**Background**

Operators of solar fields in dry regions lose output to dust and bird droppings. Washing by hand is slow and uses much water. They need a vehicle that one driver steers along a row while it cleans the glass with steam.

**Goals**

- Clean glass up to 3.6 m high along its slope in one pass, at 1 to 2 km/h.
- Rows lie left of the lane. The middle of the glass is 3.0 to 3.4 m from the lane's middle and about 1.4 m above ground, tilted 20 to 25 degrees.
- Steam at 5 bar at the glass; steam parts safe at 8 bar.
- Two hours' work on one filling of water.
- Press on the glass with no more than 10 kg, while ruts would lift or drop the cleaning head by 150 mm and roll it 3 degrees at once.
- Withstand a 300 N snag at either end of the cleaning head.
- Lift off the glass if air or power fails.

**Constraints**

- Carrier: Unimog U 20 chassis cab, wheelbase 2,700 mm. Each axle may carry 4.8 t, the vehicle 9.3 t in all.
- Front plate DIN 76060 size 5: 840 mm wide, top edge 980 mm above ground, M24 threads 730 mm apart in rows at 540 and 810 mm.
- Chassis rails 870 mm over their outsides, ending 3,450 mm behind the front axle.
- The carrier gives 24 V, oil at 180 bar and 40 l/min, and air at 8 bar.
- Dry mass of the whole vehicle: 6,500 kg.
- Outdoors at 0 to 40 °C, in sun and dust.
- Emergency stops in the cab and at the rear, acting without software.
- Five vehicles a year. The equipment on the carrier should cost no more than 120,000 euros each to make, with any tools paid for by the first year's five.

## Design

**What the row asks for**

At 2 km/h the vehicle covers 0.56 m each second. A small head, 0.8 m wide, that sweeps up and down would have 0.8 / 0.56 = 1.4 s for 3.6 m of glass, or 2.5 m/s beside a fragile surface. So the head spans the whole slope: a hood 4,130 mm long and 800 wide. A row of 36 steam jets leads, and a silicone lip 4,000 mm long wipes behind them.

The jets have 2.4 mm bores and pass about 7.3 kg of steam a minute at 5 bar. Raising it from water at 22 °C takes 0.122 kg/s × 2,665 kJ/kg = 325 kW, so I buy a 330 kW oil-fired coil generator.

**Boom in front, plant on the tail**

A boom behind the cab would spare the front axle, but the driver would steer forward while watching backward. I put the boom on the front plate. The front axle then becomes the hardest limit.

The heavy plant therefore goes aft. The 1,140 l tank stands behind the rear axle, with the steam plant behind it. Two steel plates of 2,100 × 300 × 40 hang at the very end. They weigh 395 kg and take 395 × (5,162 − 2,700) / 2,700 = 360 kg off the front axle.

The tail stands on two 160 × 80 × 5 runners that reach past the chassis. At an estimated 17.5 kN m with a full tank they see 17.5 / (2 × 93,000 mm³) = 94 MPa. The body's ordinary bars are only 50 × 50 × 2, to pay for its length.

**Shifting the boom sideways**

The boom's carriage travels 1,700 mm across the truck. To the left it adds reach; at the right end it lets the folded boom lie across the front on a rest.

A cylinder with that stroke would be over 3.4 m long when out, on a rail of 2.43 m. A chain drive stays within the rail: the motor gives 1,460 N m on a 46.4 mm sprocket radius, or 31 kN, against an estimated 17 kN of pad drag.

The two rail beams are 80 × 80 × 8 square tubes set on edge, so their V faces guide the carriage both ways. Eight acetal pads run on the unmachined tubes, and shims set their play to 0.5 mm. Machined linear rails would need a machined seat along the whole length.

**Strength of the arm**

At 4.3 m of reach the head, about 260 kg, brings 11 kN m to the shoulder and the booms about 4.5.

| Axis | Needs | Has |
|---|---|---|
| Slew | 1.5 kN m (300 N at 5 m) | 4.5 kN m |
| Shoulder | 15.5 kN m | 18 kN m (141 kN on its shortest lever, 126 mm) |
| Elbow | about 6.6 kN m | 9.5 kN m |
| Head tilt, at work | about 2 kN m | 10 kN m as drawn |
| Head swivel | 0.64 kN m (300 N at 2.14 m) | 1.0 kN m |

The slewing post runs in two taper roller bearings 463 mm apart; 18 kN m puts 39 kN on each. The column above it is a 159 × 20 tube, butt-welded on a 125 mm spigot. At that seat 18 kN m / 244,000 mm³ gives 74 MPa. Booms and brackets are S355. The pivot pins, 30 to 50 mm, are hardened 42CrMo4, greased through their ends.

**Following the glass gently**

The oil cylinders hold a position, not a light force. A separate air-driven positioner therefore hangs under the boom. An upright air cylinder with 600 mm of stroke, its rod lock and clevis would be about 1,010 mm long when closed, in a box 580 high. Instead two cylinders of 100 bore and 125 stroke each turn an 800 mm crank, whose knee drives a rod to the hood's beam. This turns 125 mm into 602 mm of travel. Working together the cylinders set the height; in opposition they set the tilt. A mast on a profile rail takes the side loads.

If air or power fails, a 5 l reservoir at 7 bar fills both cylinders, 2 l in all, to 8 × 5 / 7 − 1 = 4.7 bar. Lifting needs an estimated 4.4: too close, so the reservoir must be sized anew once the hood is weighed and the hoses' volume known. Once the hood is up, spring-applied rod locks close.

The boom works 18 to 28 degrees forward of square. The hood therefore has a pitch setting of 15 degrees each way, made by hand with a turnbuckle and clamped by four bolts.

**Five a year, and no moulds**

The cost aim rules out castings and moulded shells: five vehicles cannot carry the tools.

- **Steel:** plates are laser-cut (flame-cut at 40 mm), tubes sawn, and both are welded and painted. Pivot bores are finished in line after welding.
- **Head:** its frame is 6061 tube and plate, TIG-welded, because its weight acts at the boom's end.
- **Tank:** 15 mm polypropylene plate, hot-gas welded, in place of a moulded tank. Baffles and ribs keep its wall spans under 300 mm.
- **Slewing housing:** turned from hollow bar. Its bearing seats are finished after the deck centres and gussets are welded on.
- **Bought:** cylinders, rotary actuators, bearings, pumps, valves, generator and louvred doors.

**Steam and oil across moving joints**

Oil, air and cables cross to the carriage in an energy chain of 175 mm radius. The lagged DN25 steam hose is 48 mm across and, at five diameters, would want 240. Between two headers it becomes two DN16 hoses, 34 mm across, which want 170. At the head a rotary union carries steam, air and signals through the swivel's axis, so no hose winds up.

Either stop button opens a safety relay. It cuts the boom valves, pumps, burner and air valves, stops the engine and applies the parking brakes.

**Building it and taking it apart**

1. Weld the body frame, lower in tank and plant, close the body, bolt it to the chassis and hang the counterweight.
2. Hook the rail over the front plate, bolt it, and slide on the carriage.
3. Fit the slewing column, then booms, wrist and swivel.
4. Add positioner and hood, then hoses; bleed and calibrate.

For travel the head stands on trestles and parts at a flange with four M12 screws, five quick couplings and two plugs.

**Check against the brief**

- Glass height 3.6 m: met; the lip wipes 4.0 m.
- Distance 3.0 to 3.4 m, glass 1.4 m up: met. At 27.5 degrees forward the lip's middle lies about 2.9 m to the left of the slew axis, and the carriage adds up to 0.85 m.
- Tilt 20 to 25 degrees: met; 25 degrees needs 12.4 of the 15 degrees of pitch.
- Speed 1 to 2 km/h: the cleaning result is to be tested.
- Steam at 5 bar: not shown. Water at 5 °C takes 0.122 × 2,735 = 334 kW, so the generator must be larger; the hoses' pressure loss is to be worked out and the flow tested. Safety at 8 bar: met for the pipes, 0.8 × 33.7 / 6.4 = 4.2 MPa, or some 13 at the jets' holes, where steel may carry 80; headers, union, hoses and couplings are to be pressure-tested.
- Two hours of water: too close to call. Keeping 180 l as ballast leaves 960 / 7.3 = 131 minutes, before warm-up and blow-down. Should the whole draw exceed 960 / 120 = 8 l a minute, the jets must be finer.
- 10 kg on the glass: to be tested.
- 150 mm with 3 degrees: travel met, 197 of 301 mm from the middle; response to be tested.
- Snag of 300 N: met by the drives; the hood's frame and the mast's guide are to be tested.
- Lifting on failure: open until the reservoir is sized anew; then it and the stops are to be tested.
- Front plate and chassis: fit met, with M24 holes 730 mm apart at 540 and 810 mm, and body ties on the 870 mm frame that end at 3,350 mm.
- 4.8 t an axle: missed in front by estimate, once the tank is down to its ballast. The estimate is 4.79 t in front with an empty tank, before driver and hoses. A driver adds about 0.08 t, and 180 l of ballast water takes off only 0.04 t. The controller refuses poses further forward. Before release the tail needs a third, thinner plate, sized once driver and hoses are weighed. The rear axle must then be weighed too, with a full tank and the head off.
- 9.3 t in all: open until weighed. The estimate is 8.6 t with a full tank; driver, hoses and third plate must fit in the other 0.7 t.
- Dry mass 6,500 kg: missed, at about 7,470 kg. The long tail and counterweight are the price of the front boom. I know no cheap way to shed 970 kg, so the buyer must answer before release: may the vehicle be this heavy when dry, third plate included, if it stays within 9.3 t in all?
- 0 to 40 °C, sun and dust: to be tested.
- 120,000 euros: not costed. Tool-free pieces and stock drives serve it, but a priced parts list must come before release.
- Carrier's supply: the oil drives are sized at 180 bar; oil flow, current and air use must still be added up.

Other weak spots: the counterweight leaves a departure angle of only about 20 degrees. With the carriage parked, the hose arm stands 850 + 578 = 1,428 mm from the centre line, and a driver who forgets to unbolt it before road use could hit someone with it. Before release a shorter arm must replace it, one that keeps itself and its hoses inside the rail's end plates when parked, and the hose loops have to be tried on it over the whole slew. The model doesn't have these changes yet: it still shows the long hose arm and only two tail plates.

design.py (build123d, millimetres) builds the pieces and their assembly, and ends with product, the parts list, where each made piece names the folder of its shop programs. Part 1 of 7:

FILE: design.py
"""Steam cleaner for solar rows: a Unimog U 20 with a side-shifting front boom, an active positioner and a steam hood."""

from collections import Counter
from functools import cache, wraps
from math import acos, atan2, cos, degrees, dist, hypot, pi, radians, sin, sqrt, tan

from build123d import *


# ---------------------------------------------------------------- sizes
# The truck drives toward -y; the origin lies on the ground under its front axle.

SHIFT = -210
SLEW = 18  # forward of square to the truck
INNER_ANGLE, OUTER_ANGLE = 71.4, -38.3  # above level; the wrist is level
HEAD_ANGLE, SWIVEL = 32.5, 15
STAND_OFF, FINE_TILT, HOOD_PITCH = 1350, 7.4, 12

# Carrier
WHEELBASE, TRACK, WHEEL_R, TYRE_W, RIM_R = 2700, 1790, 520, 335, 254
KINGPIN_X, AXLE_Z, STEERING_ARM = 780, 600, (-40, 170)
FRAME_X, FRAME_W, FRAME_TOP = 400, 70, 1100
PLATE_Y, PLATE_TOP, PLATE_W, PLATE_BOSS = -1310, 980, 840, 30  # municipal front plate, DIN 76060 size 5
PLATE_BOLTS = [(x, z) for x in (-365, 365) for z in (540, 810)]
CAB_ROWS = [(1060, 1055, -1150), (1300, 1075, -1175), (1540, 1072, -1170), (1780, 1045, -1135), (2050, 1005, -1070), (2320, 955, -985), (2590, 895, -880)]  # height, half width, nose
CAB_BACK, CAB_WALL, CAB_FLOOR, CAB_TOP = 430, 30, 1330, CAB_ROWS[-1][0]
CAB_BULGE, CAB_CORNER, ROOF_EDGE, PANEL_PROUD = 110, 170, 95, 5
WINDOW_SEAL, SEAL_SQUEEZE = 22, 4  # the pane presses this far into its rubber
FRONT_LAMPS, INDICATOR, FRONT_LAMP = [(780, -1112, 1125), (945, -1080, 1125)], (865, -1098, 1125), (76, 56)
WORK_LAMP, HEADLAMP = (977, -1130, 2224), (830, -1190, 790)
BEACON, AERIAL, INTAKE = (-765, -600, CAB_TOP), (605, -600, CAB_TOP), (-1030, 515, FRAME_TOP)
CORNER_SCREWS, BONNET_SCREWS, PANEL_SCREW = [(905, 1408), (580, 1205)], [(-393, 1165), (393, 1165)], (20, 3)
CAB_SEAMS, SEAM = {"cab": [(s * 905, 1430, 1680) for s in (-1, 1)], "corner": [(1010, 1180, 1500)]}, (6, 3)  # x and heights; a seam's width and depth
ROOF_HATCH, ROOF_LAMP, KERB_MIRROR = (780, 600, 45), (-700, 2530), (-780, -1060, 2455)
CONSOLE, CAB_GROMMET = (60, -450, CAB_FLOOR), (-335, 350)
PARKING_VALVE, PARKING_SCREW, PARKING_VALVE_H = (14 - FRAME_X - FRAME_W / 2, 2200, 990), 38, 45  # on the web of the right frame rail

# Rear body; tank, plant and a counterweight stand on its tail, against the boom's weight
BODY_X, BODY_Y, BODY_L, BODY_Z, BODY_H = 1108, 602, 4600, 1260, 1500  # the frame
BAR, BAR_WALL, HEAVY_WALL, RUNNER = 50, 2, 5, (80, 160, 5)
TANK, TANK_T, TANK_BOLT = (1800, 850, 850), 15, 50
BODY_END = BODY_Y + BODY_L
PLANT_L, DOOR_BAY = 1405, 1150
TANK_Y = BODY_END - PLANT_L - TANK[1] / 2
BAFFLE_XS, BAFFLE_TOP, TANK_RIB_Y, TANK_PORT = [300 * k for k in range(-2, 3)], 700, 135, (440, 50)  # no wall spans more than 300
OVERFLOW_D, OVERFLOW_BORE, OVERFLOW_FLANGE, OVERFLOW_SPOUT, OVERFLOW_AT = 63, 51, (85, 8), 150, (240, -350)  # its spout ends over the open bay, beside the front chock
STRAP_X, STRAP_W, STRAP_T, STRAP_R, STRAP_FOOT = 560, 50, 4, 8, 60
CHOCK, CHOCK_T, CHOCK_PITCH = 70, 7, 320
TANK_BEARER_YS = [TANK_Y + s * y for s, y in ((-1, TANK[1] / 2 + TANK_BOLT), (-1, CHOCK_PITCH / 2), (1, CHOCK_PITCH / 2), (1, TANK[1] / 2 + TANK_BOLT))]
PLANT_PITCH = 300
PLANT_BEARER_YS = [BODY_END - 125 - PLANT_PITCH * k for k in (3, 2, 1, 0)]
CROSS_YS = [BODY_Y + BAR / 2 + DOOR_BAY * k / 2 for k in range(3)]  # they carry the floor at the cabinet; from there to the tank the body is open below
POST_YS = (CROSS_YS[0], CROSS_YS[-1], TANK_BEARER_YS[0], BODY_END - BAR / 2 - DOOR_BAY, BODY_END - BAR / 2)
ROOF_BAR_YS = (POST_YS[0], 1550, 2500, BODY_END - PLANT_L, POST_YS[-1])  # tank and generator are lowered through the last two openings
FLOOR_T, SKIN, TRIM, TRIM_T = 4, 1.5, 60, 3
BODY_TOP, ROOF_TAPE = BODY_Z + BODY_H, (40, 1)
FLOOR_Z, ROOF_Z, FLOOR_SEAM = BODY_Z + BAR + FLOOR_T, BODY_TOP + ROOF_TAPE[1], TANK_BEARER_YS[-1] - 15
PANEL_Z, PANEL_H = 1225, 1495
DOOR, DOOR_RIM, DOOR_Z, DOOR_HINGE = (1020, 1340), 20, 2000, (-488.5, 8.2)  # the opening
DOOR_YS = (POST_YS[0] + DOOR_BAY / 2, POST_YS[-1] - DOOR_BAY / 2)
TIE_L, TIE_PITCH, TIE_Z = 160, 90, 1040
TIE_YS = (BODY_Y + TIE_L / 2, 2230, 3270)  # the first holds a foot, the others a runner
RUNNER_X, RUNNER_Y = FRAME_X + FRAME_W / 2 - RUNNER[0] / 2, TIE_YS[1] - TIE_L / 2
WEIGHT, WEIGHT_PLATES, WEIGHT_HANGER = (2100, 300, 40), 2, (240, 230, 15)  # the counterweight hangs on the runners' ends
WEIGHT_Y, WEIGHT_TOP, WEIGHT_BOLT_X, WEIGHT_BOLT_Z = BODY_END - WEIGHT_PLATES * WEIGHT[2], PANEL_Z - 5, 85, 1130
PANEL_SCREW_ZS = (1350, 1950, 2550)
BAY_YS = [y + PLANT_PITCH / 2 for y in PLANT_BEARER_YS[:3]]
GENERATOR, FLUE_D, FLUE_Y, BLOW_OFF_D, BLOW_OFF_Y = (-560, BAY_YS[1]), 200, 300, 60, -100
VESSELS, FILTER, BOOSTER, PUMP, OIL_UNIT = [(700, y) for y in BAY_YS[::2]], (960, BAY_YS[1]), (475, BAY_YS[2]), (110, BAY_YS[2]), (230, BAY_YS[0])
# Flue, blow-off pipe and filler neck pass the roof in bonded flashings, and each ends under a cover
FILLER_D, FILLER_THREAD, STACK_H, STACK_PLAY, FLASHING, ROOF_STRIP = 160, (25, 6), 90, 15, (45, 45), 50  # a thread's length and pitch; a flashing's brim and height
STACKS = [(FLUE_D, (GENERATOR[0], GENERATOR[1] + FLUE_Y)), (BLOW_OFF_D, (GENERATOR[0], GENERATOR[1] + BLOW_OFF_Y)), (FILLER_D, (0, TANK_Y))]
GENERATOR_FEET, VESSEL_FEET, OIL_FEET, SMALL_FEET = ([(x, s * bays * PLANT_PITCH / 2) for x in xs for s in (-1, 1)] for xs, bays in (((-400, 400), 3), ((-150, 150), 1), ((-245, 245), 1), ((0,), 1)))
FLOOR_BOLTS = [(x + u, y + v) for (x, y), feet in [(GENERATOR, GENERATOR_FEET), *[(at, VESSEL_FEET) for at in VESSELS], *[(at, SMALL_FEET) for at in (FILTER, BOOSTER, PUMP)], (OIL_UNIT, OIL_FEET)] for u, v in feet]
STRAP_BOLTS = [(s * STRAP_X, y) for s in (-1, 1) for y in TANK_BEARER_YS[::3]]
CHOCK_BOLTS = [(s * x, y) for s in (-1, 1) for x, ys in ((CHOCK_PITCH / 2, TANK_BEARER_YS[::3]), (TANK[0] / 2 + TANK_BOLT, TANK_BEARER_YS[1:3])) for y in ys]
HOLD_DOWNS, CRUSH_SLEEVE = FLOOR_BOLTS + STRAP_BOLTS + CHOCK_BOLTS, (21.3, 4)
FLOOR_PORTS, FLOOR_PORT_D = [(-130, y) for y in (1650, PLANT_BEARER_YS[0] - 200)], 176  # cables pass down to the chassis in front, and hoses behind
SUCTION_D, SUCTION_PORT, SUCTION_WAY = 48, (120, 170), (45, 24)  # the oil's suction hose, where it leaves the oil tank, and its place in the rear port
CABINET, CABINET_BOX, CABINET_EARS = (-80, 2180), (390, 300), [(x, z) for x in (-225, 225) for z in (-110, 110)]
CABINET_POST, CABLE_ENTRY = (50, 40, 5), (-151, -35)
CABINET_POST_XS = [CABINET[0] + x - CABINET_POST[0] / 2 for x, _ in CABINET_EARS[::2]]
REAR_STOP = (-990, 1500)
WIND_SENSOR, PANEL_HOLE = (-600, 720), 22.5

# Rail
RAIL_Y, RAIL_L, BEAM, BEAM_WALL, BEAM_ZS = -1800, 2430, 80, 8, (658, 978)
BEAM_TIP, NOTCH = BEAM / sqrt(2), 35
BACK_BEAM, BACK_WALL, BACK_Y, BACK_Z = 120, 10, RAIL_Y + 160, 700  # the posts and cheeks stand on its wall
POST_T, POST_TOP, CHEEK_X, POST_XS = 20, 1025, 240, (-1100, -660, 660, 1100)
MOUNT_T, MOUNT_FOOT, END_T, FOOT_AT, FOOT_BOLT_Y, GUSSET_HOLE_XS = 15, 360, 20, (320, PLATE_Y - 10), -80, (365, 415)
LEG_SOCKET, LEG_X, LEG_Z, GUSSET_Z, REST_Z = (150, 100, 4), 650, 390, 875, 1000
RAIL_GUSSET_T, SKID_T = 6, 6
MOUNT_RIM, CHEEK_RIM, CHEEK_RIB = 60, 50, 40  # the rims that stay round the windows of mount plate and cheeks, and the rib behind a gusset
CHAIN_Y, CHAIN_ZS, SPROCKET_R, SPROCKET_W, CHAIN_PLATE = RAIL_Y - 75, (715, 860), 46.4, 18.5, 26.4  # ISO 606 20B-1 chain on nine teeth
BUFFER_AT, MARKER_AT = (RAIL_Y - 80, sum(CHAIN_ZS) / 2), (RAIL_Y - 20, 888)
SHIFT_TRAVEL = 1700
# The supply hoses roll in an energy chain that lies on its side on the lined tray, and its bend travels half as far as the carriage
TRAY_XS, TRAY_YS, TROUGH_W, TRAY_H, TROUGH_H, TRAY_BOLT_YS = (-1150, 90, 1130), (-1675, -1195), 135, 35, 25, (-1610, -1330)
TRAY_BOLTS, LINER_T, LINER_SLOT = [(x, y) for x in (*POST_XS, -CHEEK_X, CHEEK_X) for y in TRAY_BOLT_YS[:1 + (x < 0)]], 5, (36, 16)
LOOP_R, LOOP_OUTSIDE, LOOP_INSIDE, LOOP_BRACKET, LOOP_EAR, LOOP_BOLT = 175, (120, 88), (102, 75), 60, (36, 20), (80, 15)
LOOP_YS, LOOP_FIXED, LOOP_TOWED, LOOP_STRAIGHT = [sum(TRAY_YS) / 2 + s * LOOP_R for s in (-1, 1)], 40, 100, 1090
BRACKET_BOLTS = [(LOOP_FIXED + s * LOOP_BOLT[1], LOOP_YS[1] - LOOP_BOLT[0]) for s in (-1, 1)]
STEAM_D, STEAM_OUT = 48, 26  # the DN25 steam hose in its lagging leads the bundle, this far outside the chain's middle
# Only through the chain the steam runs in two lagged DN16 hoses, one over the other at the outside of the bend, between two headers
TWIN_D, TWIN_OUT, TWIN_PITCH = 34, 33, 36
HEADER, HEADER_X, HEADER_BOLT, HEADER_EAR = (50, 44, 78), 110, 15, 8  # each stands this far from its chain bracket
TWIN_TAIL, MAIN_TAIL = (21, 16, 45), (32, 25, 60)  # outside, bore, length

# Carriage, about the slew axis
SLEW_Y = -2080
CARRIAGE_W, CARRIAGE_T, CARRIAGE_ZS, BACK_PLATE_Y, GUSSET_T = 640, 20, (560, 1090), 155, 15
CHEEK_T, HOOK, HOOK_Y = 25, 85, 110
WINDOW_RIM = 30  # what stays of a cheek round its window between the decks
SHOE, SHOE_T, PAD, PAD_PLAY, SHIM = 90, 10, (48, 120, 12), 0.5, 2  # shims of 1 to 3 set the play; the beams' spacing, held by the posts' V seats, may vary by 1.4
SHOE_REACH = BEAM / 2 + PAD_PLAY + PAD[2] + SHIM + SHOE_T
PAD_ZS, PAD_SCREW = (PAD[1] / 2, CARRIAGE_W - PAD[1] / 2), 17
UPRIGHT, UPRIGHT_WALL, FRONT_Y, UPRIGHT_FEET, UPRIGHT_BOLT_ZS = 70, 5, -85, (335, 460), (630, 770)
DECK_T, DECK_ZS, TOP_DECK_Z, HOSE_WAY, HOSE_HOLE = 12, (628, 959), 1023, (255, 70), 60
SADDLE_X = 130  # the middle of each deck is welded to the housing before its seats are finished, and swings in the lathe with it
MOTOR_AT, IDLER_AT, MOTOR_SPIGOT = (177, CHAIN_ZS[0] + SPROCKET_R), (20, CHAIN_ZS[1] - SPROCKET_R), 125
MOTOR_BOLTS, MOTOR_SPLINE = [(80 * cos(radians(a)), 80 * sin(radians(a))) for a in range(45, 360, 90)], (8, 36, 42, 7)  # ISO 3019-2 flange 125 B4; ISO 14 shaft
CHAIN_GUIDE, CHAIN_GUIDE_SCREW, WASHER_T = (80, 20, 50), 25, 1.6  # keeps the upper strand off the wrap
CHAIN_GUIDE_AT = (MOTOR_AT[0], CHAIN_ZS[1] - CHAIN_PLATE / 2 - CHAIN_GUIDE[1] / 2)
BRAKE_AT, BRAKE_BOLT = (-175, 790), 45
ARM_Y, ARM_BOLTS = 10, [(-270, 1068), (-210, 1068)]
IDLER_D, IDLER_HUB, SPROCKET_HUB = 50, 30, 63
LUBE_TUBE, FITTING, GREASE_Z = (32, 11, 175), (12, 16), 610  # a fitting's thread and height
LUBE_AT = (-290, FRONT_Y - LUBE_TUBE[0] / 2, 565)

# Slew
HOUSING_D, HUB_D, HOUSING_BORE, HOUSING_ZS, HUB_GROOVES, HUB_GROOVE = 205, 236, 156, (485, 1060), (540, 572), (5, 4)
UPPER_BEARING, UPPER_Z, LOWER_BEARING, LOWER_Z = (120, 180, 38), 1008, (110, 170, 38), 545  # 32024 X and 32022 X
SEAL, LOCKNUT, TIGHT = (140, 180, 12), (140, 32), 0.04  # cups N7, upper cone n6; the lower cone slides under its nut
SLEW_FLANGE_D, SLEW_FLANGE_T, FLANGE_BORE, REGISTER, REGISTER_DEPTH = 320, 19, 173, 176, 8
SLEW_BOLTS = [(140 * cos(radians(a)), 140 * sin(radians(a))) for a in (20, 70, 110, 160, 250, 290)]
SPLINE, NECK_D, STUB_ZS = (2.5, 34), 78, (445, 482, 510)  # module and teeth of the involute spline; its end, the start and the end of the neck
GREASE_SEAL, GREASE_SEAL_Z, UPPER_GREASE_Z = (120, 160, 12), UPPER_Z - 15, 1042  # the upper bearing has its own nipple, and a seal under it that keeps the grease there
COLLAR_D, COLLAR_TOP, SPIGOT_D, POST_END = 165, 1076, 125, 1092
SLEW_RANGE, PARK_SLEW, LOCK_R, LOCK_D, LOCK_SOCKET_D, LOCK_PIN_AT = (-180, 15), 12, 155, 20, 50, (215, -45)  # behind square to the truck; parked, the lug is pinned to its socket
LOCK_SEAT, LOCK_RELIEF, LOCK_DRAIN = 20, 25, (6, 12)  # the socket guides the pin this deep, and the pin's balls open in the wider bore below; the drain's size and height

# Column
COLUMN_D, COLUMN_WALL, CAP_Z, CAP_T, SLEW_LUG_Z = 159, 20, 1420, 40, 1104
# The tube is butt-welded to the collar right through its wall, on the spigot as backing: 74 MPa at the shoulder's 18 kN m. The weld fills the groove, and the cap has a fillet of 14
ROOT_GAP, ROOT_LAND, BEVEL = 5, 1.5, 35
COLUMN_FOOT = COLLAR_TOP + ROOT_GAP
COLUMN_VENT_D, COLUMN_VENT_Z = 6, CAP_Z - 30  # the tube's vent lies behind the valve bank, where the cap keeps the rain off it
SHOULDER, LIFT_BASE, COLUMN_GAP, COLUMN_T = (40, 1796), (175, 1545), 125, 15
BANK_Y, BANK_AT, BANK_BOLTS = -118, (20, 1562), [(x, z) for x in (-75, 75) for z in (-152, 152)]
BANK_PORTS = [(x, -100 + 40 * k) for k in range(6) for x in (-25, 45)]
BANK_DEPTH = 110

# Booms: x runs along each, z toward its back
INNER_L, INNER_TUBE, INNER_ENDS, INNER_T, FOOT_T = 2150, (100, 140, 6), (45, 1990), 12, 10
LUG_PIN = (997, -145)
OUTER_TUBE, OUTER_RISE, OUTER_ENDS, ROOT_T = (80, 100, 6), 160, (380, 1720), 8
ELBOW_ROD, TILT_BASE, ROCKER_PIN, WRIST_PIN = (320, 40), (560, 320), (1535, OUTER_RISE), (1680, OUTER_RISE)
ROCKER_L, LINK_L, LINK_PIN, LINK_T, TIP_GAP = 265, 252, (117, 17), 12, 89
ROCKER_STAY, LINK_STAY, STAY_D, STAY_WALL = (100, 38), 85, 25, 4
LINK_GAP = TIP_GAP + 2 * LINK_T + 2
BOSSES = {"shoulder": (80, 55, COLUMN_GAP - 1), "elbow": (70, 44, INNER_TUBE[0] - 1), "tip": (49.8, 34, TIP_GAP - 1), "wrist": (49.8, 34, TIP_GAP + 2 * LINK_T)}  # outside, bush seat, length
CAP_PLATE_T = 6
INNER_CLAMPS, OUTER_CLAMPS, CLAMP_SPANS, CLAMP_RISE, CLAMP_T, SPACER = (235, 760, 1610), (545, 1225), (104, 68), 87, 6, (12, 2.5)
NODE_T, NODE_AT, NODE_BOX, NODE_EARS = 8, (840, 295), (180, 190, 90), [(x, z) for x in (-70, 70) for z in (-75, 75)]
BOARD, BOARD_HOLES = (130, 110, 1.6), [(x, y) for x in (-59, 59) for y in (-49, 49)]
LID_SCREWS = [(x, z) for x in (-82, 82) for z in (-87, 87)]
GLAND_ZS, BOARD_PLUG_X = (-39, -13, 13, 39), 44
THROTTLE_AT, THROTTLE_BOLT, THROTTLE_H = (693, 252), 32, 72
NODE_FOOT = (642, 935, 185)  # ends and lower edge of the bracket

# Cylinders: bore, barrel, rod, pin, closed length, stroke, length to the gland, width of the base eye and of the rod eye
LIFT_RAM = (100, 116, 56, 40, 790, 465, 665, COLUMN_GAP - 1, 41)
ELBOW_RAM = (80, 92, 45, 40, 877, 585, 774, INNER_TUBE[0] - 1, OUTER_TUBE[0] - 1)
TILT_RAM = (80, 90, 36, 30, 850, 355, 676, OUTER_TUBE[0] - 1, TIP_GAP - 1)  # a stock bore that lifts the head over its whole range
PISTON, GLAND = 45, 50
PORT_ANGLES, PORT_BOSS, PORT_THREAD = {LIFT_RAM: 180, ELBOW_RAM: 90, TILT_RAM: 45}, (24, 18), 16  # where the port by the gland looks, from the barrel's back

# Pivot pins, f7 in ISO 3547 bushes: diameter, width over the cheeks, direction of the keeper
PINS = {"shoulder": (50, COLUMN_GAP + 2 * COLUMN_T, 0), "lift": (40, COLUMN_GAP + 2 * COLUMN_T, -60), "lug": (40, INNER_TUBE[0] + 2 * INNER_T, 90),
        "elbow": (40, INNER_TUBE[0] + 2 * INNER_T, 60), "root": (40, OUTER_TUBE[0] + 2 * ROOT_T, 120), "tilt": (30, OUTER_TUBE[0] + 2 * ROOT_T, -120),
        "rocker": (30, TIP_GAP + 2 * LINK_T, 40), "wrist": (30, TIP_GAP + 2 * LINK_T, -90), "knuckle": (30, LINK_GAP + 2 * LINK_T, 0), "link": (30, LINK_GAP + 2 * LINK_T, 180)}
PIN_PLAY, PIN_NOSE, PIN_TAIL, KEEPER_BITE, KEEPER, KEEPER_PITCH = 0.05, 16, 2, 5, (26, 64, 8), 40
NIPPLE, GREASE_DEPTH, GREASE_OUT = 10, 85, 81  # the grease comes out between a pivot's two bushes

# Wrist and swivel
FLANGE_X, FLANGE_T, FLANGE, FLANGE_Z, DOWEL = 325, 15, (190, 180), 15, 10
FLANGE_BOLTS, FLANGE_DOWELS = [(y, z) for y in (-72, 72) for z in (-62, 62)], [(-72, 0), (72, 0)]
DOWEL_SLIP, FLANGE_JACKS = 10.2, [(0, -72), (0, 72)]
SWIVEL_AT, SWIVEL_TOP, SEAT, SEAT_BOLTS = (522, -103), 130, (190, 200), [(x, y) for x in (-10, 68) for y in (-77, 77)]
RACK_AT, RACK_PORT_XS, RACK_PORT_Y = (-85, 63), (-375, 200), -140
SWIVEL_BOLTS = [(95 * cos(radians(a)), 95 * sin(radians(a))) for a in (-35, 0, 35, 145, 180, 215)]
VALVE_BOLTS, VALVE_FRONT, OIL_PORTS = [(-10, 55), (55, 105)], -25, [(146, 20), (146, 54)]
# Steam, air and signals pass along the swivel's axis through a rotary union, so nothing winds round the rack tube
UNION, UNION_TOP, UNION_SCREWS, STEM, STEM_END = 84, 218, [(x, y) for x in (-34, 34) for y in (-14, 14)], (52, 46, 54), -62  # the stem, its flats and its way through the swivel
STEAM_PORT, AIR_PORTS, PLUG_XS, ELBOW_Z, GUSSET_WINDOW = (-12, 184), [(26, 171), (26, 196)], (-14, 14), -40, (-39, 41, 157, 210)
G1, G38, PLUG_THREAD = (33.249, 2.309), (16.662, 1.337), (20, 1.5)
COUPLING_LS, PLUG_OUTLET, ELBOW_TAIL = {"steam": 150, "air": 100, "oil": 100}, (35, 43), (64, 90)

# Box
BOX, SHEET, BEND_R, TUBE, TUBE_WALL = (2550, 360, 580), 2, 2, 40, 4
RAIL_AT, END_X = BOX[1] / 2 - SHEET - TUBE / 2, BOX[0] / 2 - SHEET - TUBE / 2
TOP_Z, BOTTOM_Z, MID_POST_X = -SHEET - TUBE / 2, -BOX[2] + TUBE / 2, 190
HUB, PANEL_SCREW_XS, TOP_SCREW_Z, CAP_SCREW_ZS, KNOB_X = (360, 15), (250, 720, 1190), -32, (-110, -500), 900
LID_LIP, CAP_LIP, RIVET_NUT, NOTCH_W, NOTCH_Z = 20, 25, 11, 280, -125
CRANK_AT, CRANK_L, LEVER_L, LEVER_ANGLE, ROD_L, SPREAD = (1000, -330), 800, 238, 135, 660, 890
AIR_BASE, AIR_STROKE, AIR_XD, ROD_LOCK, ROD_CLEVIS, AIR_CLEVIS = (408, -120), 125, 230, 90, (10, 80), (60, 110)  # ISO 15552, bore 100, with clevis MP2; ISO 8140 clevis and its nut
AIR_CLOSED = AIR_XD + AIR_STROKE + ROD_LOCK + sum(ROD_CLEVIS)
RESERVOIR, RESERVOIR_AT, RESERVOIR_SCREW_XS, RIVET_HEAD = (104, 660), (-660, 118, -108), (-1020, -300), 1.5  # 5 litres at 7 bar fill both cylinders to 4.7 bar; lifting the hood takes 4.4
SHACKLE_AT, SHACKLE_D = (-300, -45), 18
EYE_T, FORK_T, FORK_GAP, PIVOT, PIVOT_SEAT, END_FLOAT = 20, 10, 21, 20, 23, 0.4
AIR_BOSS, MAST_BOSS = (36, AIR_CLEVIS[0] - 1), (39.8, 160)  # the mast's bushes stand wide, to hold the hood in yaw
MAST, MAST_ENDS, MAST_CAP_T, MAST_CAP_SCREW, MAST_CATCH = (70, 40), (-32, 915), 10, 24, 1612
GUIDE, GUIDE_Y, GUIDE_END, BLOCK_L = (120, 75, 10), 62, -920, 97  # size 30 profile rail
BLOCK_ZS = (MAST_ENDS[1] - MAST_CATCH - BLOCK_L / 2, GUIDE_END + BLOCK_L / 2)
BLOCK_SCREWS, RAIL_START, RAIL_SCREWS = [(x, z) for x in (-36, 36) for z in (-26, 26)], 55, [85 + 80 * k for k in range(11)]
SPREADER, SPREADER_L, SPREADER_Z = 60, 1900, -70
PITCH_T, PITCH_BOLT, PITCH_SLOT, HORN, SHOULDER_D = 15, 75, (13.5, 15), 110, 12  # a slot's width, and its degrees either way
PITCH_WASHER = (24, 13, 2.5)  # ISO 7089; it bridges the slot under the bolt's head
TURNBUCKLE_Y, TURNBUCKLE_W, TURNBUCKLE_CLOSED, TURNBUCKLE_STROKE = 170, 17, 172, 58

# Hood
HOOD_L, HOOD_YS, SKIRT, REAR_LIP, END_SHEET = 4130, (-300, 500), 132, 45, 550
SEAM_COVER = 30
SOFT_EDGE = (10, 15, 18)  # its width, its grip on the skirt and its reach below it
HOOD_SHIFT, HOOD_DROP, HANGER, HANGER_BOLT = -70, 60, (60, 90, 8, 380), (35, 80)
MID_SHEET = (HOOD_L - 2 * END_SHEET) / 3
HOOD_RAIL_YS = (HOOD_YS[0] + 25, HOOD_YS[1] - 25)
HANGER_XS = [s * (SPREADER_L / 2 + PITCH_T + HANGER_BOLT[0]) - HOOD_SHIFT for s in (-1, 1)]
CLAMP_XS, END_RIB_XS = [k * MID_SHEET / 2 for k in (-3, -1, 1, 3)], [s * (HOOD_L - TUBE - 4) / 2 for s in (-1, 1)]
UNDER_Z = -SHEET - TUBE
RIB_T, END_RIB_T = 20, 10
PIPE_D, PIPE_WALL, PIPE_Y, PIPE_CLAMP, PIPE_SCREW, CLAMP_W, CLAMP_GAP, TEE = 33.7, 3.2, -190, 29, 26, 30, 0.8, 20  # DN25 in DIN 3015 clamps of group 5
PIPE_CAP_T, JET_SWING = 6, 60  # the jets turn from square to the glass to 30 degrees
GROWTH, GUIDE_PLAY = 3, 0.5  # each pipe is fixed at its inner clamp: at 8 bar it grows 1.4 into the tee, and 3 through its outer guide
JOURNAL, JOURNAL_L = (32, 30, 25), 48  # diameter and length of the face that the tee's seal runs on, and the bore
PIPE_START, PIPE_L, BULKHEAD = TEE + JOURNAL_L, 1970, (33, 2)
NOZZLE_XS, G18, JET_D, SOCKET = [20 + 113 * k for k in range(18)], (9.728, 0.907), 2.4, (14, 13, 25)  # G1/8; 36 jets pass 7.3 kg a minute at 5 bar
WIPER_Y, WIPER_L, WIPER_BAR, LIP, LIP_Z = 110, 2000, (40, 80, 4), (140, 6), -85
LIP_BOLT_XS, LIP_BOLT_Z, LIP_SPACER, STRIP_T = [60 + 268.5 * k for k in range(8)], -103, (10, 5), 4  # the spacers let the strip squeeze the lip by 1
# Four gap sensors look at the glass from outside the jet chamber, two ahead of the skirt and two behind the hood
SENSOR_XS, SENSOR_YS, SENSOR_SCREW, SENSOR_ARM, SENSOR_ARM_YS, HUB_Y = (-1150, 1150), (-600, 570), 40, (50, 10), (-200, 400), 100


# ---------------------------------------------------------------- drawing aids
FRONT, BACK, RIGHT, LEFT, DOWN = Plane.XZ.location, Rot(-90, 0, 0), Plane.YZ.location, Rot(0, -90, 0), Rot(180, 0, 0)  # where a piece's z points
ABOUT = Rot(0, 0, 180)
CUT, BASE = Mode.SUBTRACT, (Align.CENTER, Align.CENTER, Align.MIN)
SIDES = (-1, 1)
PITCH = {3: 0.5, 4: 0.7, 5: 0.8, 6: 1, 8: 1.25, 10: 1.5, 12: 1.75, 16: 2, 20: 2.5, 24: 3}
HEXAGON = {6: (10, 4), 8: (13, 5.3), 10: (16, 6.4), 12: (18, 7.5), 16: (24, 10), 20: (30, 12.5), 24: (36, 15)}
PILOT = 3.8  # for 4.8 tapping screws
FIT_UP = 0.1  # gap round a piece that is welded into another


def piece(make):
    """Builds a piece once, and labels it with its name."""
    @cache
    @wraps(make)
    def labelled():
        part = make()
        part.label = make.__name__.removeprefix("make_").replace("_", " ").capitalize()
        return part
    return labelled


def polar(length, angle, at=(0, 0)):
    return at[0] + length * cos(radians(angle)), at[1] + length * sin(radians(angle))


def turned(point, angle, at=(0, 0)):
    return polar(hypot(*point), angle + degrees(atan2(point[1], point[0])), at)


def bearing(a, b):
    return degrees(atan2(b[1] - a[1], b[0] - a[0]))


def meeting(a, first, b, second):
    """Where a link of length first from a meets one of length second from b, left of the line from a to b."""
    span = dist(a, b)
    return polar(first, bearing(a, b) + degrees(acos((first ** 2 + span ** 2 - second ** 2) / (2 * first * span))), a)


def outline(*points):
    """A face through points, anticlockwise. (x, y) is a corner, (x, y, -r) a corner rounded by r, (x, y, r) an eye of radius r about that centre."""
    nodes = [(Vector(p[0], p[1]), p[2] if len(p) > 2 else 0) for p in points]
    sides = []
    for (a, ra), (b, rb) in zip(nodes, nodes[1:] + nodes[:1]):
        ra, rb = max(ra, 0), max(rb, 0)
        out = (b - a).normalized().rotate(Axis.Z, -degrees(acos((ra - rb) / (b - a).length)))
        sides.append([a + out * ra, b + out * rb, Vector(-out.Y, out.X)])
    for (_, r), before, after in zip(nodes, sides[-1:] + sides, sides):
        if r < 0:
            setback = -r * tan(radians(before[2].get_angle(after[2])) / 2)
            before[1], after[0] = before[1] - before[2] * setback, after[0] + after[2] * setback
    edges = []
    for (_, r), before, after in zip(nodes, sides[-1:] + sides, sides):
        if r:
            edges.append(Edge.make_tangent_arc(before[1], before[2], after[0]))
        edges.append(Edge.make_line(after[0], after[1]))
    return Face(Wire(edges))


def panel(x0, x1, y0, y1, r=0):
    return outline((x0, y0, -r), (x1, y0, -r), (x1, y1, -r), (x0, y1, -r))


def symmetric(*right):
    """The outline whose right half runs upward through these points."""
    return outline(*right, *[(-p[0], *p[1:]) for p in reversed(right)])


def box_section(w, h, wall, r=0):
    with BuildSketch() as section:
        add(panel(-w / 2, w / 2, -h / 2, h / 2, r))
        add(panel(wall - w / 2, w / 2 - wall, wall - h / 2, h / 2 - wall, max(r - wall, 0)), mode=CUT)
    return section.sketch


def steel_section(w, h, wall):
    """Hot-finished hollow section, EN 10210; with a wall under 3 it is cold-formed, EN 10219."""
    return box_section(w, h, wall, 1.5 * wall)


def angle_section(w, h, wall):
    return outline((0, 0), (w, 0), (w, wall), (wall, wall), (wall, h), (0, h))


def extruded_channel(w, h, wall):
    return symmetric((w / 2, 0), (w / 2, h), (w / 2 - wall, h), (w / 2 - wall, wall))


def channel_section(w, left, right, t=SHEET, r=BEND_R):
    """Folded sheet, w wide outside, its back on y = 0 and its legs hanging down."""
    return outline((-w / 2, -left), (t - w / 2, -left), (t - w / 2, -t, -r), (w / 2 - t, -t, -r), (w / 2 - t, -right), (w / 2, -right), (w / 2, 0, -r - t), (-w / 2, 0, -r - t))


def ring(outside, inside=0):
    with BuildSketch() as section:
        Circle(outside / 2)
        if inside:
            Circle(inside / 2, mode=CUT)
    return section.sketch


def tube_section(d, wall):
    return ring(d, d - 2 * wall)


def block(x0, x1, y0, y1, z0, z1, r=0, mode=Mode.ADD):
    """Adds a box between these faces, its edges rounded by r."""
    solid = Solid.make_box(abs(x1 - x0), abs(y1 - y0), abs(z1 - z0), Plane((min(x0, x1), min(y0, y1), min(z0, z1))))
    add(solid.fillet(r, solid.edges()) if r else solid, mode=mode)


def rod(d, a, b, mode=Mode.ADD):
    """Adds a cylinder from a to b."""
    way = Vector(b) - Vector(a)
    add(Solid.make_cylinder(d / 2, way.length, Plane(a, z_dir=way)), mode=mode)


def spun(*profile, mode=Mode.ADD):
    """Revolves a profile of (radius, z) about z."""
    revolve(Plane.XZ * outline(*profile), Axis.Z, mode=mode)


def drill(d, at, on=Plane.XY, depth=None):
    """Holes at these points of a plane: through all, or depth deep behind it."""
    with Locations(on), Locations(*at):
        if depth:
            Cylinder(d / 2, depth, align=(Align.CENTER, Align.CENTER, Align.MAX), mode=CUT)
        else:
            Hole(d / 2)


def tap_blind(d, at, on, depth):
    """Blind tapped holes: the thread, and three pitches of core hole under it."""
    drill(d, at, on, depth)
    drill(d - PITCH[d], at, on, depth + 3 * PITCH[d])


def hexagon(flats, z0, z1, mode=Mode.ADD):
    add(Solid.extrude(Plane.XY.offset(z0) * outline(*[polar(flats / sqrt(3), 60 * k) for k in range(6)]), (0, 0, z1 - z0)), mode=mode)


def keeper_offset(name):
    return PINS[name][0] / 2 - KEEPER_BITE + 0.2 + KEEPER[0] / 2


def pin_seat(name, at=(0, 0)):
    """The H8 bore of a pivot pin, and the two M8 holes of its keeper."""
    drill(PINS[name][0], [at])
    drill(8, [turned((keeper_offset(name), s * KEEPER_PITCH / 2), PINS[name][2], at) for s in SIDES])


def about(at, points):
    return [(at[0] + u, at[1] + v) for u, v in points]


def arm(at, angle=0):
    """A frame at (x, z) of a plane of links, its x raised by angle."""
    return Pos(at[0], 0, at[1]) * Rot(0, -angle, 0)


def pair(frame, gap, t):
    """Places of two like plates, gap apart, in a plane of links: the front one first."""
    return [frame * Pos(0, y, 0) * FRONT for y in (-gap / 2, gap / 2 + t)]


def centred(frame, width):
    return frame * Pos(0, width / 2, 0) * FRONT


# ---------------------------------------------------------------- frames of the links
CARRIAGE = Pos(SHIFT, SLEW_Y, 0)
COLUMN = CARRIAGE * Rot(0, 0, -SLEW)
INNER = COLUMN * arm(SHOULDER, INNER_ANGLE)
OUTER = INNER * arm((INNER_L, 0), OUTER_ANGLE - INNER_ANGLE)
WRIST = OUTER * arm(WRIST_PIN, -OUTER_ANGLE)
ADAPTER = WRIST * arm(SWIVEL_AT, HEAD_ANGLE)
HEAD = ADAPTER * Rot(0, 0, SWIVEL)
MAST_FRAME = HEAD * Pos(0, 0, -STAND_OFF)
SPREADER_FRAME = MAST_FRAME * arm((0, 0), -FINE_TILT)
PITCHED = SPREADER_FRAME * Pos(0, 0, SPREADER_Z) * Rot(HOOD_PITCH, 0, 0)
HOOD = PITCHED * Pos(HOOD_SHIFT, 0, -HOOD_DROP)

LINK_FOOT = turned(LINK_PIN, -OUTER_ANGLE, WRIST_PIN)
KNUCKLE = meeting(ROCKER_PIN, ROCKER_L, LINK_FOOT, LINK_L)
ROCKER = OUTER * arm(ROCKER_PIN, bearing(ROCKER_PIN, KNUCKLE))
LINK = OUTER * arm(KNUCKLE, bearing(KNUCKLE, LINK_FOOT))


def ram(frame, base, eye):
    """Frames of a cylinder's barrel and rod, and its length between the pins."""
    return frame * arm(base, bearing(base, eye)), frame * arm(eye, bearing(base, eye)), dist(base, eye)


LIFT = ram(COLUMN, LIFT_BASE, turned(LUG_PIN, INNER_ANGLE, SHOULDER))
ELBOW = ram(INNER, LUG_PIN, turned(ELBOW_ROD, OUTER_ANGLE - INNER_ANGLE, (INNER_L, 0)))
TILT = ram(OUTER, TILT_BASE, KNUCKLE)
LEVER = polar(LEVER_L, LEVER_ANGLE)


def knee_linkage(half, tilt):
    """Frames of one side's crank, rod and air cylinder; that side lies toward -x of half."""
    root, foot = (-CRANK_AT[0], CRANK_AT[1]), polar(-SPREAD, tilt, (0, -STAND_OFF))
    knee = meeting(root, CRANK_L, foot, ROD_L)
    return half * arm(root, bearing(root, knee)), half * arm(knee, bearing(knee, foot)), ram(half, (-AIR_BASE[0], AIR_BASE[1]), turned(LEVER, bearing(root, knee), root))


def stand_off(length):
    """Where the level hood hangs with both air cylinders this long."""
    root = (-CRANK_AT[0], CRANK_AT[1])
    x, z = polar(CRANK_L, bearing(root, meeting(root, LEVER_L, (-AIR_BASE[0], AIR_BASE[1]), length)) - LEVER_ANGLE, root)
    return sqrt(ROD_L ** 2 - (x + SPREAD) ** 2) - z


STAND_OFF_RANGE = (stand_off(AIR_CLOSED + AIR_STROKE), stand_off(AIR_CLOSED))  # the cylinders' cushioned ends stop each side, so the hood ends level
HALVES = (HEAD, HEAD * ABOUT)
CRANKS, KNEE_RODS, AIR_RAMS = zip(knee_linkage(HALVES[0], -FINE_TILT), knee_linkage(HALVES[1], FINE_TILT))

PIVOTS = {"shoulder": COLUMN * arm(SHOULDER), "lift": COLUMN * arm(LIFT_BASE), "lug": INNER * arm(LUG_PIN), "elbow": INNER * arm((INNER_L, 0)), "root": OUTER * arm(ELBOW_ROD),
          "tilt": OUTER * arm(TILT_BASE), "rocker": ROCKER, "wrist": WRIST, "knuckle": LINK, "link": LINK * Pos(LINK_L, 0, 0)}
PIN_FACES = {name: PIVOTS[name] * FRONT * Pos(0, 0, grip / 2) * Rot(0, 0, angle) for name, (_, grip, angle) in PINS.items()}
SHOES = [CARRIAGE * Pos(-CARRIAGE_W / 2, RAIL_Y - SLEW_Y, z + s * SHOE_REACH * sqrt(2)) * RIGHT * Rot(0, 0, 135 + 90 * s) for z, s in zip(BEAM_ZS, SIDES)]
PADS = [shoe * leg for shoe in SHOES for z in PAD_ZS for leg in (Pos(SHOE_REACH, SHOE_T + SHIM, z) * BACK, Pos(SHOE_T + SHIM, SHOE_REACH, z) * RIGHT)]
TOW_ARM = CARRIAGE * Pos(LOOP_TOWED, 0, CARRIAGE_ZS[1])
LOOP_ENDS = (Pos(LOOP_FIXED, LOOP_YS[1], POST_TOP + SHEET + LINER_T + LOOP_OUTSIDE[1] / 2),
             TOW_ARM * Pos(0, LOOP_YS[0] - SLEW_Y, DECK_T + LOOP_EAR[1] - LOOP_OUTSIDE[1] / 2) * Rot(0, 180, 0))
SPLITTER, JOINER = (Pos(end.position) * Pos(HEADER_X, s * TWIN_OUT, 0) for end, s in zip(LOOP_ENDS, (1, -1)))
BACK_PLATE, ARM_FACE = (CARRIAGE * Pos(0, y, 0) * FRONT for y in (BACK_PLATE_Y, ARM_Y))
BANK = COLUMN * Pos(BANK_AT[0], BANK_Y, BANK_AT[1]) * FRONT
BANK_ELBOWS = [BANK * Pos(x, z, BANK_DEPTH) * Rot(0, 0, 20 if x < 0 else 225 if z > 0 else 150) for x, z in BANK_PORTS]
OUTER_SIDE = OUTER * Pos(0, -OUTER_TUBE[0] / 2, 0) * FRONT
NODE_FACE = OUTER_SIDE * Pos(0, 0, 2 * NODE_T)
NODE, THROTTLE = NODE_FACE * Pos(*NODE_AT), NODE_FACE * Pos(*THROTTLE_AT)
CLAMPS = [*[INNER * Pos(x, -INNER_TUBE[0] / 2, 0) * FRONT for x in INNER_CLAMPS], *[OUTER_SIDE * Pos(x, OUTER_RISE, z) for x, z in zip(OUTER_CLAMPS, (ROOT_T, 0))]]
CLAMP_POSTS = [place * Pos(0, s * CLAMP_SPANS[k >= len(INNER_CLAMPS)] / 2) for k, place in enumerate(CLAMPS) for s in SIDES]
FLANGE_FACE = WRIST * Pos(FLANGE_X, 0, FLANGE_Z) * RIGHT
VALVE_FACE = ADAPTER * Pos(SEAT[0] / 2, 0, 0) * RIGHT
STEAM_INLET, *AIR_INLETS = (ADAPTER * Pos(x, -UNION / 2, z) * FRONT for x, z in (STEAM_PORT, *AIR_PORTS))
OIL_INLETS, PLUGS = [VALVE_FACE * Pos(VALVE_FRONT, *at) * LEFT for at in OIL_PORTS], [ADAPTER * Pos(x, 0, UNION_TOP) for x in PLUG_XS]
RACK_PORTS, STEAM_OUTLET = [Pos(x, RACK_PORT_Y, RACK_AT[1]) * FRONT for x in RACK_PORT_XS], HEAD * Pos(0, -STEM[0] / 2, ELBOW_Z) * FRONT
GLAND_PORTS = {size: Pos(size[6] - 75, 0, 0) * Rot(angle, 0, 0) * Pos(0, 0, size[1] / 2 + PORT_BOSS[1]) for size, angle in PORT_ANGLES.items()}
SHORT_PIVOTS = [place for crank, link in zip(CRANKS, KNEE_RODS) for place in (crank, crank * arm(LEVER), link, link * Pos(ROD_L, 0, 0))]

AIR_PIVOTS = [half * arm((-AIR_BASE[0], AIR_BASE[1])) for half in HALVES]
HANGER_X, HORN_AT, TURNBUCKLE_FOOT = SPREADER_L / 2 + PITCH_T, (0, HORN), polar(TURNBUCKLE_Y, HOOD_PITCH)
TURNBUCKLE_PLANE = SPREADER_FRAME * Pos(-HANGER_X - HANGER[2] - TURNBUCKLE_W, 0, SPREADER_Z) * RIGHT
TURNBUCKLE = [TURNBUCKLE_PLANE * Pos(*at) * Rot(0, 0, bearing(HORN_AT, TURNBUCKLE_FOOT)) for at in (HORN_AT, TURNBUCKLE_FOOT)]
WHEELS = [Pos(s * TRACK / 2, y, WHEEL_R) * Rot(0, 90 * s, 0) for y in (0, WHEELBASE) for s in SIDES]
FEED_PIPES = [HOOD * Pos(0, PIPE_Y, UNDER_Z - PIPE_CLAMP) * turn * Pos(PIPE_START, 0, 0) for turn in (ABOUT, Pos())]


# ---------------------------------------------------------------- standard fasteners
def hex_bolt(d, length):
    with BuildPart() as part:
        hexagon(HEXAGON[d][0], 0, HEXAGON[d][1])
        rod(d, (0, 0, 0), (0, 0, -length))
    return part.part


def cap_screw(d, length):
    with BuildPart() as part:
        Cylinder({3: 5.5, 4: 7, 5: 8.5, 6: 10, 8: 13, 10: 16}.get(d, 1.5 * d) / 2, d, align=BASE)
        hexagon({3: 2.5, 4: 3, 5: 4, 6: 5, 8: 6, 10: 8, 12: 10, 16: 14, 20: 17}[d], d / 2, d, CUT)
        rod(d, (0, 0, 0), (0, 0, -length))
    return part.part


def nut(d, height):
    with BuildPart() as part:
        hexagon(HEXAGON[d][0], 0, height)
        Hole(d / 2)
    return part.part


def shoulder_screw(length):
    with BuildPart() as part:
        spun((0, -length - 16), (5, -length - 16), (5, -length), (SHOULDER_D / 2 - 0.02, -length), (SHOULDER_D / 2 - 0.02, 0), (9, 0), (9, 9), (0, 9))
        hexagon(6, 4, 9, CUT)
    return part.part


def tapping_screw():
    with BuildPart() as part:
        spun((0, -16), (0.5, -16), (2.4, -12.2), (2.4, 0), (4.55, 0), (4.55, 2.3), (3, 4), (0, 4))
    return part.part


def sleeve(outside, inside, length):
    with BuildPart() as part:
        extrude(ring(outside, inside), length)
    return part.part


def buffer(d, height, stud, stud_length):
    with BuildPart() as part:
        spun((0, -stud_length), (stud / 2, -stud_length), (stud / 2, 0), (d / 2, 0), (d / 2, height, -3), (0, height))
    return part.part


# ---------------------------------------------------------------- carrier (bought)
def cab_plan(z, half, nose, grow):
    half, nose, back = half + grow, nose - grow, CAB_BACK + grow
    with BuildSketch(Plane.XY.offset(z)) as plan:
        with BuildLine():
            ThreePointArc((-half, nose + CAB_BULGE), (0, nose), (half, nose + CAB_BULGE))
            Polyline((half, nose + CAB_BULGE), (half, back), (-half, back), (-half, nose + CAB_BULGE))
        make_face()
        fillet(plan.vertices().filter_by(lambda v: v.Y < 0 and abs(v.X) > 1), CAB_CORNER + grow)
        fillet(plan.vertices().filter_by(lambda v: v.Y > back - 1), 100 + grow)
    return plan.sketch


@cache
def cab_form(grow):
    """The cab as one solid, grown by this much."""
    with BuildPart() as form:
        loft([cab_plan(z + grow * (z == CAB_TOP), half, nose, grow) for z, half, nose in CAB_ROWS])
        fillet(form.edges().group_by(Axis.Z)[-1], ROOF_EDGE + grow)
    return form.part


@cache
def cab_opening(name, side=1, inset=0):
    """The prism in which a pane or panel of the cab lies."""
    ahead, aside = (0, -700, 0), (600, 0, 0)
    face, plane, through = {
        "windscreen": (symmetric((945, 1790, -60), (862, 2480, -80)), Plane.XZ.offset(700), ahead),
        "cowl": (symmetric((675, 1632), (985, 1680), (975, 1790)), Plane.XZ.offset(800), ahead),
        "bonnet": (symmetric((430, 1122, -90), (672, 1632)), Plane.XZ.offset(800), ahead),
        "corner": (outline((545, 1184, -25), (1150, 1184), (1150, 1490), (730, 1402, -260)), Plane.XZ.offset(830), ahead),
        "lamp": (outline((640, 1072, -10), (1150, 1072), (1150, 1184), (620, 1184)), Plane.XZ.offset(900), ahead),
        "door": (outline((-790, 1200, -40), (250, 1200, -40), (250, 2440, -70), (-600, 2440, -90), (-790, 1780)), Plane.YZ.offset(700), aside),
        "window": (outline((-720, 1740, -40), (190, 1800, -40), (190, 2390, -50), (-560, 2390, -70)), Plane.YZ.offset(700), aside),
        "rear": (panel(-400, 400, 2150, 2460, 40), Plane.XZ.offset(-CAB_BACK - 50), (0, -150, 0))}[name]
    prism = Solid.extrude(plane * (Face(face.outer_wire().offset_2d(-inset)) if inset else face), through)
    return prism if side > 0 else prism.mirror(Plane.YZ)


@cache
def cab_skin(outside, inside):
    return cab_form(outside) - cab_form(inside)


def cab_panel(name, outside=PANEL_PROUD, inside=-20, inset=0):
    with BuildPart() as part:
        add(cab_skin(outside, inside))
        add(cab_opening(name, 1, inset), mode=Mode.INTERSECT)
    return part.part


def pane(name, inset=0):
    return cab_panel(name, -3, -10, inset)


def window_seal(name):
    with BuildPart() as part:
        add(cab_panel(name))
        add(cab_opening(name, 1, WINDOW_SEAL + SEAL_SQUEEZE), mode=CUT)
    return part.part


def other_side(shape):
    with BuildPart() as part:
        add(mirror(shape, Plane.YZ, mode=Mode.PRIVATE))
    return part.part


def on_cab(start, way, grow=0):
    """A frame on the cab's skin where a line from start meets it, z outward."""
    point, normal = min(cab_form(grow).find_intersection_points(Axis(start, way)), key=lambda hit: (hit[0] - Vector(start)).length)
    return Plane(point, z_dir=normal).location


def screw_seats(points):
    return [on_cab((x, PLATE_Y, z), (0, 1, 0), PANEL_PROUD) * Pos(0, 0, -PANEL_SCREW[1]) for x, z in points]


def seams(name, grow):
    with BuildPart() as part:
        for x, z0, z1 in CAB_SEAMS[name]:
            block(x - SEAM[0] / 2, x + SEAM[0] / 2, PLATE_Y, -850, z0, z1)
        add(cab_form(grow - SEAM[1]), mode=CUT)
    return part.part


def sink_screws(points):
    with Locations(*screw_seats(points)):
        Cylinder(PANEL_SCREW[0] / 2, 2 * PANEL_SCREW[1], align=BASE, mode=CUT)


@piece
def make_cab():
    with BuildPart() as part:
        add(cab_skin(0, -CAB_WALL))
        for name in ("windscreen", "cowl", "bonnet", "rear"):
            add(cab_opening(name), mode=CUT)
        for s in SIDES:
            for name in ("corner", "lamp", "door"):
                add(cab_opening(name, s), mode=CUT)
        rod(1280, (-1200, 0, WHEEL_R), (1200, 0, WHEEL_R), CUT)
        block(-900, 900, 300, 500, 1000, CAB_FLOOR - 30, mode=CUT)
        add(seams("cab", 0), mode=CUT)
    return part.part


@piece
def make_windscreen():
    return pane("windscreen", WINDOW_SEAL)


@piece
def make_windscreen_seal():
    return window_seal("windscreen")


@piece
def make_rear_window_seal():
    return window_seal("rear")


@piece
def make_rear_window():
    return pane("rear", WINDOW_SEAL)


@piece
def make_left_window():
    return pane("window")


@piece
def make_right_window():
    return other_side(make_left_window())


@piece
def make_cowl():
    """The grey panel under the windscreen, with its two grab handles and the wipers."""
    with BuildPart() as part:
        add(cab_panel("cowl"))
        for s in SIDES:
            block(s * 445, s * 655, -1185, -1161, 1655, 1679, 10)
            for x, y in ((470, -1135), (630, -1118)):
                rod(18, (s * x, y, 1667), (s * x, -1175, 1667))
        for root, elbow, tip in (((-670, -1150, 1700), (-830, -1085, 1960), (-895, -1030, 2110)), ((790, -1125, 1700), (600, -1135, 1830), (60, -1160, 1850))):
            rod(44, (root[0], root[1] + 42, root[2]), (root[0], root[1] - 20, root[2]))
            rod(26, root, elbow)
            rod(14, elbow, tip)
            with Locations(elbow):
                Sphere(16)
    return part.part


@piece
def make_bonnet():
    with BuildPart() as part:
        add(cab_panel("bonnet"))
        for z, half in ((1354, 495), (1291, 468), (1219, 434)):
            extrude(Plane.XZ.offset(900) * panel(-half, half, z - 7, z + 7, 6), 400, mode=CUT)
        sink_screws(BONNET_SCREWS)
    return part.part


@piece
def make_left_corner():
    with BuildPart() as part:
        add(cab_panel("corner"))
        add(seams("corner", PANEL_PROUD), mode=CUT)
        sink_screws(CORNER_SCREWS)
    return part.part


@piece
def make_right_corner():
    return other_side(make_left_corner())


@piece
def make_panel_screw():
    d, h = PANEL_SCREW
    with BuildPart() as part:
        spun((0, 0), (d / 2 - 1, 0), (d / 2 - 1, h + 1, -2), (0, h + 1))
        hexagon(5, 1, h + 1, CUT)
    return part.part


@piece
def make_left_lamp_cluster():
    with BuildPart() as part:
        add(cab_panel("lamp"))
        with Locations(*FRONT_LAMPS, INDICATOR):
            Box(FRONT_LAMP[0], 200, FRONT_LAMP[1], mode=CUT)
    return part.part


def lamp_bowl():
    w, h = FRONT_LAMP
    with BuildPart() as part:
        block(-w / 2, w / 2, 0, 45, -h / 2, h / 2)
        with Locations((0, -25, 0)):
            Sphere(35, mode=CUT)
    return part.part


@piece
def make_front_lamp():
    return lamp_bowl()


@piece
def make_indicator():
    return lamp_bowl()


@piece
def make_right_lamp_cluster():
    return other_side(make_left_lamp_cluster())


@piece
def make_left_door():
    with BuildPart() as part:
        add(cab_panel("door"))
        add(cab_opening("window"), mode=CUT)
        block(1060, 1100, 20, 190, 1520, 1560, 10)
    return part.part


@piece
def make_right_door():
    return other_side(make_left_door())


@piece
def make_left_mirror():
    """Both mirror heads on their hoop, with the work lamp's bowl."""
    x, y, z = WORK_LAMP
    with BuildPart() as part:
        block(1160, 1325, -1000, -910, 2165, 2360, 30)
        block(1165, 1318, -1000, -915, 1775, 2155, 32)
        rod(26, (1240, -950, 1745), (1240, -950, 2300))
        rod(30, (1250, -950, 1758), (1030, -850, 1700))
        rod(44, (1200, -950, 2320), (925, -760, 2320))
        rod(20, (1075, -873, 1712), (1040, -842, 2320))
        rod(36, (x, y + 70, z), (1050, -845, 2322))
        rod(40, (x, y + 45, z - 10), (x + 135, y + 45, z - 10))
        rod(146, (x, y, z), (x, y + 85, z))
        add(cab_form(0.5), mode=CUT)
    return part.part


@piece
def make_right_mirror():
    return other_side(make_left_mirror())


@piece
def make_work_lamp():
    with BuildPart() as part:
        spun((0, 0), (63, 0), (63, 14, -4), (52, 14), (22, 4), (16, 18, -6), (0, 18))
    return part.part


@piece
def make_side_marker():
    with BuildPart() as part:
        spun((0, 0), (21, 0), (21, 28, -14), (0, 28))
    return part.part


@piece
def make_beacon():
    with BuildPart() as part:
        spun((0, 0), (62, 0), (62, 22), (56, 24), (50, 125, -38), (0, 125))
    return part.part


@piece
def make_roof_hatch():
    w, length, h = ROOF_HATCH
    with BuildPart() as part:
        extrude(panel(-w / 2, w / 2, -length / 2, length / 2, 80), h)
        fillet(part.edges().group_by(Axis.Z)[-1], 15)
    return part.part


@piece
def make_roof_lamp():
    with BuildPart() as part:
        spun((0, 0), (13, 0), (13, 25), (22, 32), (22, 65, -15), (0, 65))
    return part.part


@piece
def make_kerb_mirror():
    """Looks down at the rail from its arm on the roof's corner."""
    x, y, z = KERB_MIRROR
    with BuildPart() as part:
        with Locations(Pos(x, y, z) * Rot(0, -20, 0)):
            block(-115, 115, -35, 35, -40, 40, 25)
        rod(34, (x - 20, y, z), (x - 65, y + 130, z + 95))
        rod(44, (x - 65, y + 115, z + 90), (x - 20, y + 330, z + 90))
        add(cab_form(0), mode=CUT)
    return part.part


@piece
def make_roof_aerial():
    """Aerial and roof camera on their foot."""
    with BuildPart() as part:
        block(-25, 190, -30, 30, 0, 6)
        block(100, 200, -45, 45, 4, 62, 10)
        rod(18, (0, 0, 3), (-7, 8, 70))
        rod(6, (-5, 6, 50), (-35, 40, 300))
    return part.part


@piece
def make_air_intake():
    with BuildPart() as part:
        with BuildLine(Plane.XZ) as path:
            FilletPolyline((0, 0), (0, 1400), (260, 1440), radius=170)
        sweep(ring(130), path=path.wire())
        block(-65, -FRAME_X - FRAME_W / 2 - INTAKE[0], -50, 50, -90, 0)
    return part.part


@piece
def make_cab_interior():
    with BuildPart() as part:
        block(-930, 930, -950, CAB_BACK - CAB_WALL, CAB_FLOOR - 30, CAB_FLOOR)
        block(-900, 900, -990, -680, CAB_FLOOR - 10, 1800, 50)
        for x in (-560, 560):
            block(x - 250, x + 250, -330, 200, CAB_FLOOR - 10, 1680, 50)
            block(x - 240, x + 240, 120, 270, 1600, 2250, 50)
            block(x - 130, x + 130, 150, 250, 2220, 2440, 40)
        drill(40, [CAB_GROMMET], Plane.XY.offset(CAB_FLOOR), 30)
        rod(70, (560, -760, 1700), (560, -600, 1930))
        with Locations(Pos(560, -600, 1930) * Rot(-35, 0, 0)):
            Torus(205, 17)
            Box(410, 70, 20)
    return part.part


@piece
def make_cab_lining():
    """Dark trim of the roof, the pillars and the back wall."""
    with BuildPart() as part:
        add(cab_skin(-CAB_WALL, -CAB_WALL - 6))
        block(-1200, 1200, -1300, 600, 1810, CAB_TOP, mode=Mode.INTERSECT)
        for name, side in (("windscreen", 1), ("rear", 1), ("door", -1), ("door", 1)):
            add(cab_opening(name, side), mode=CUT)
    return part.part
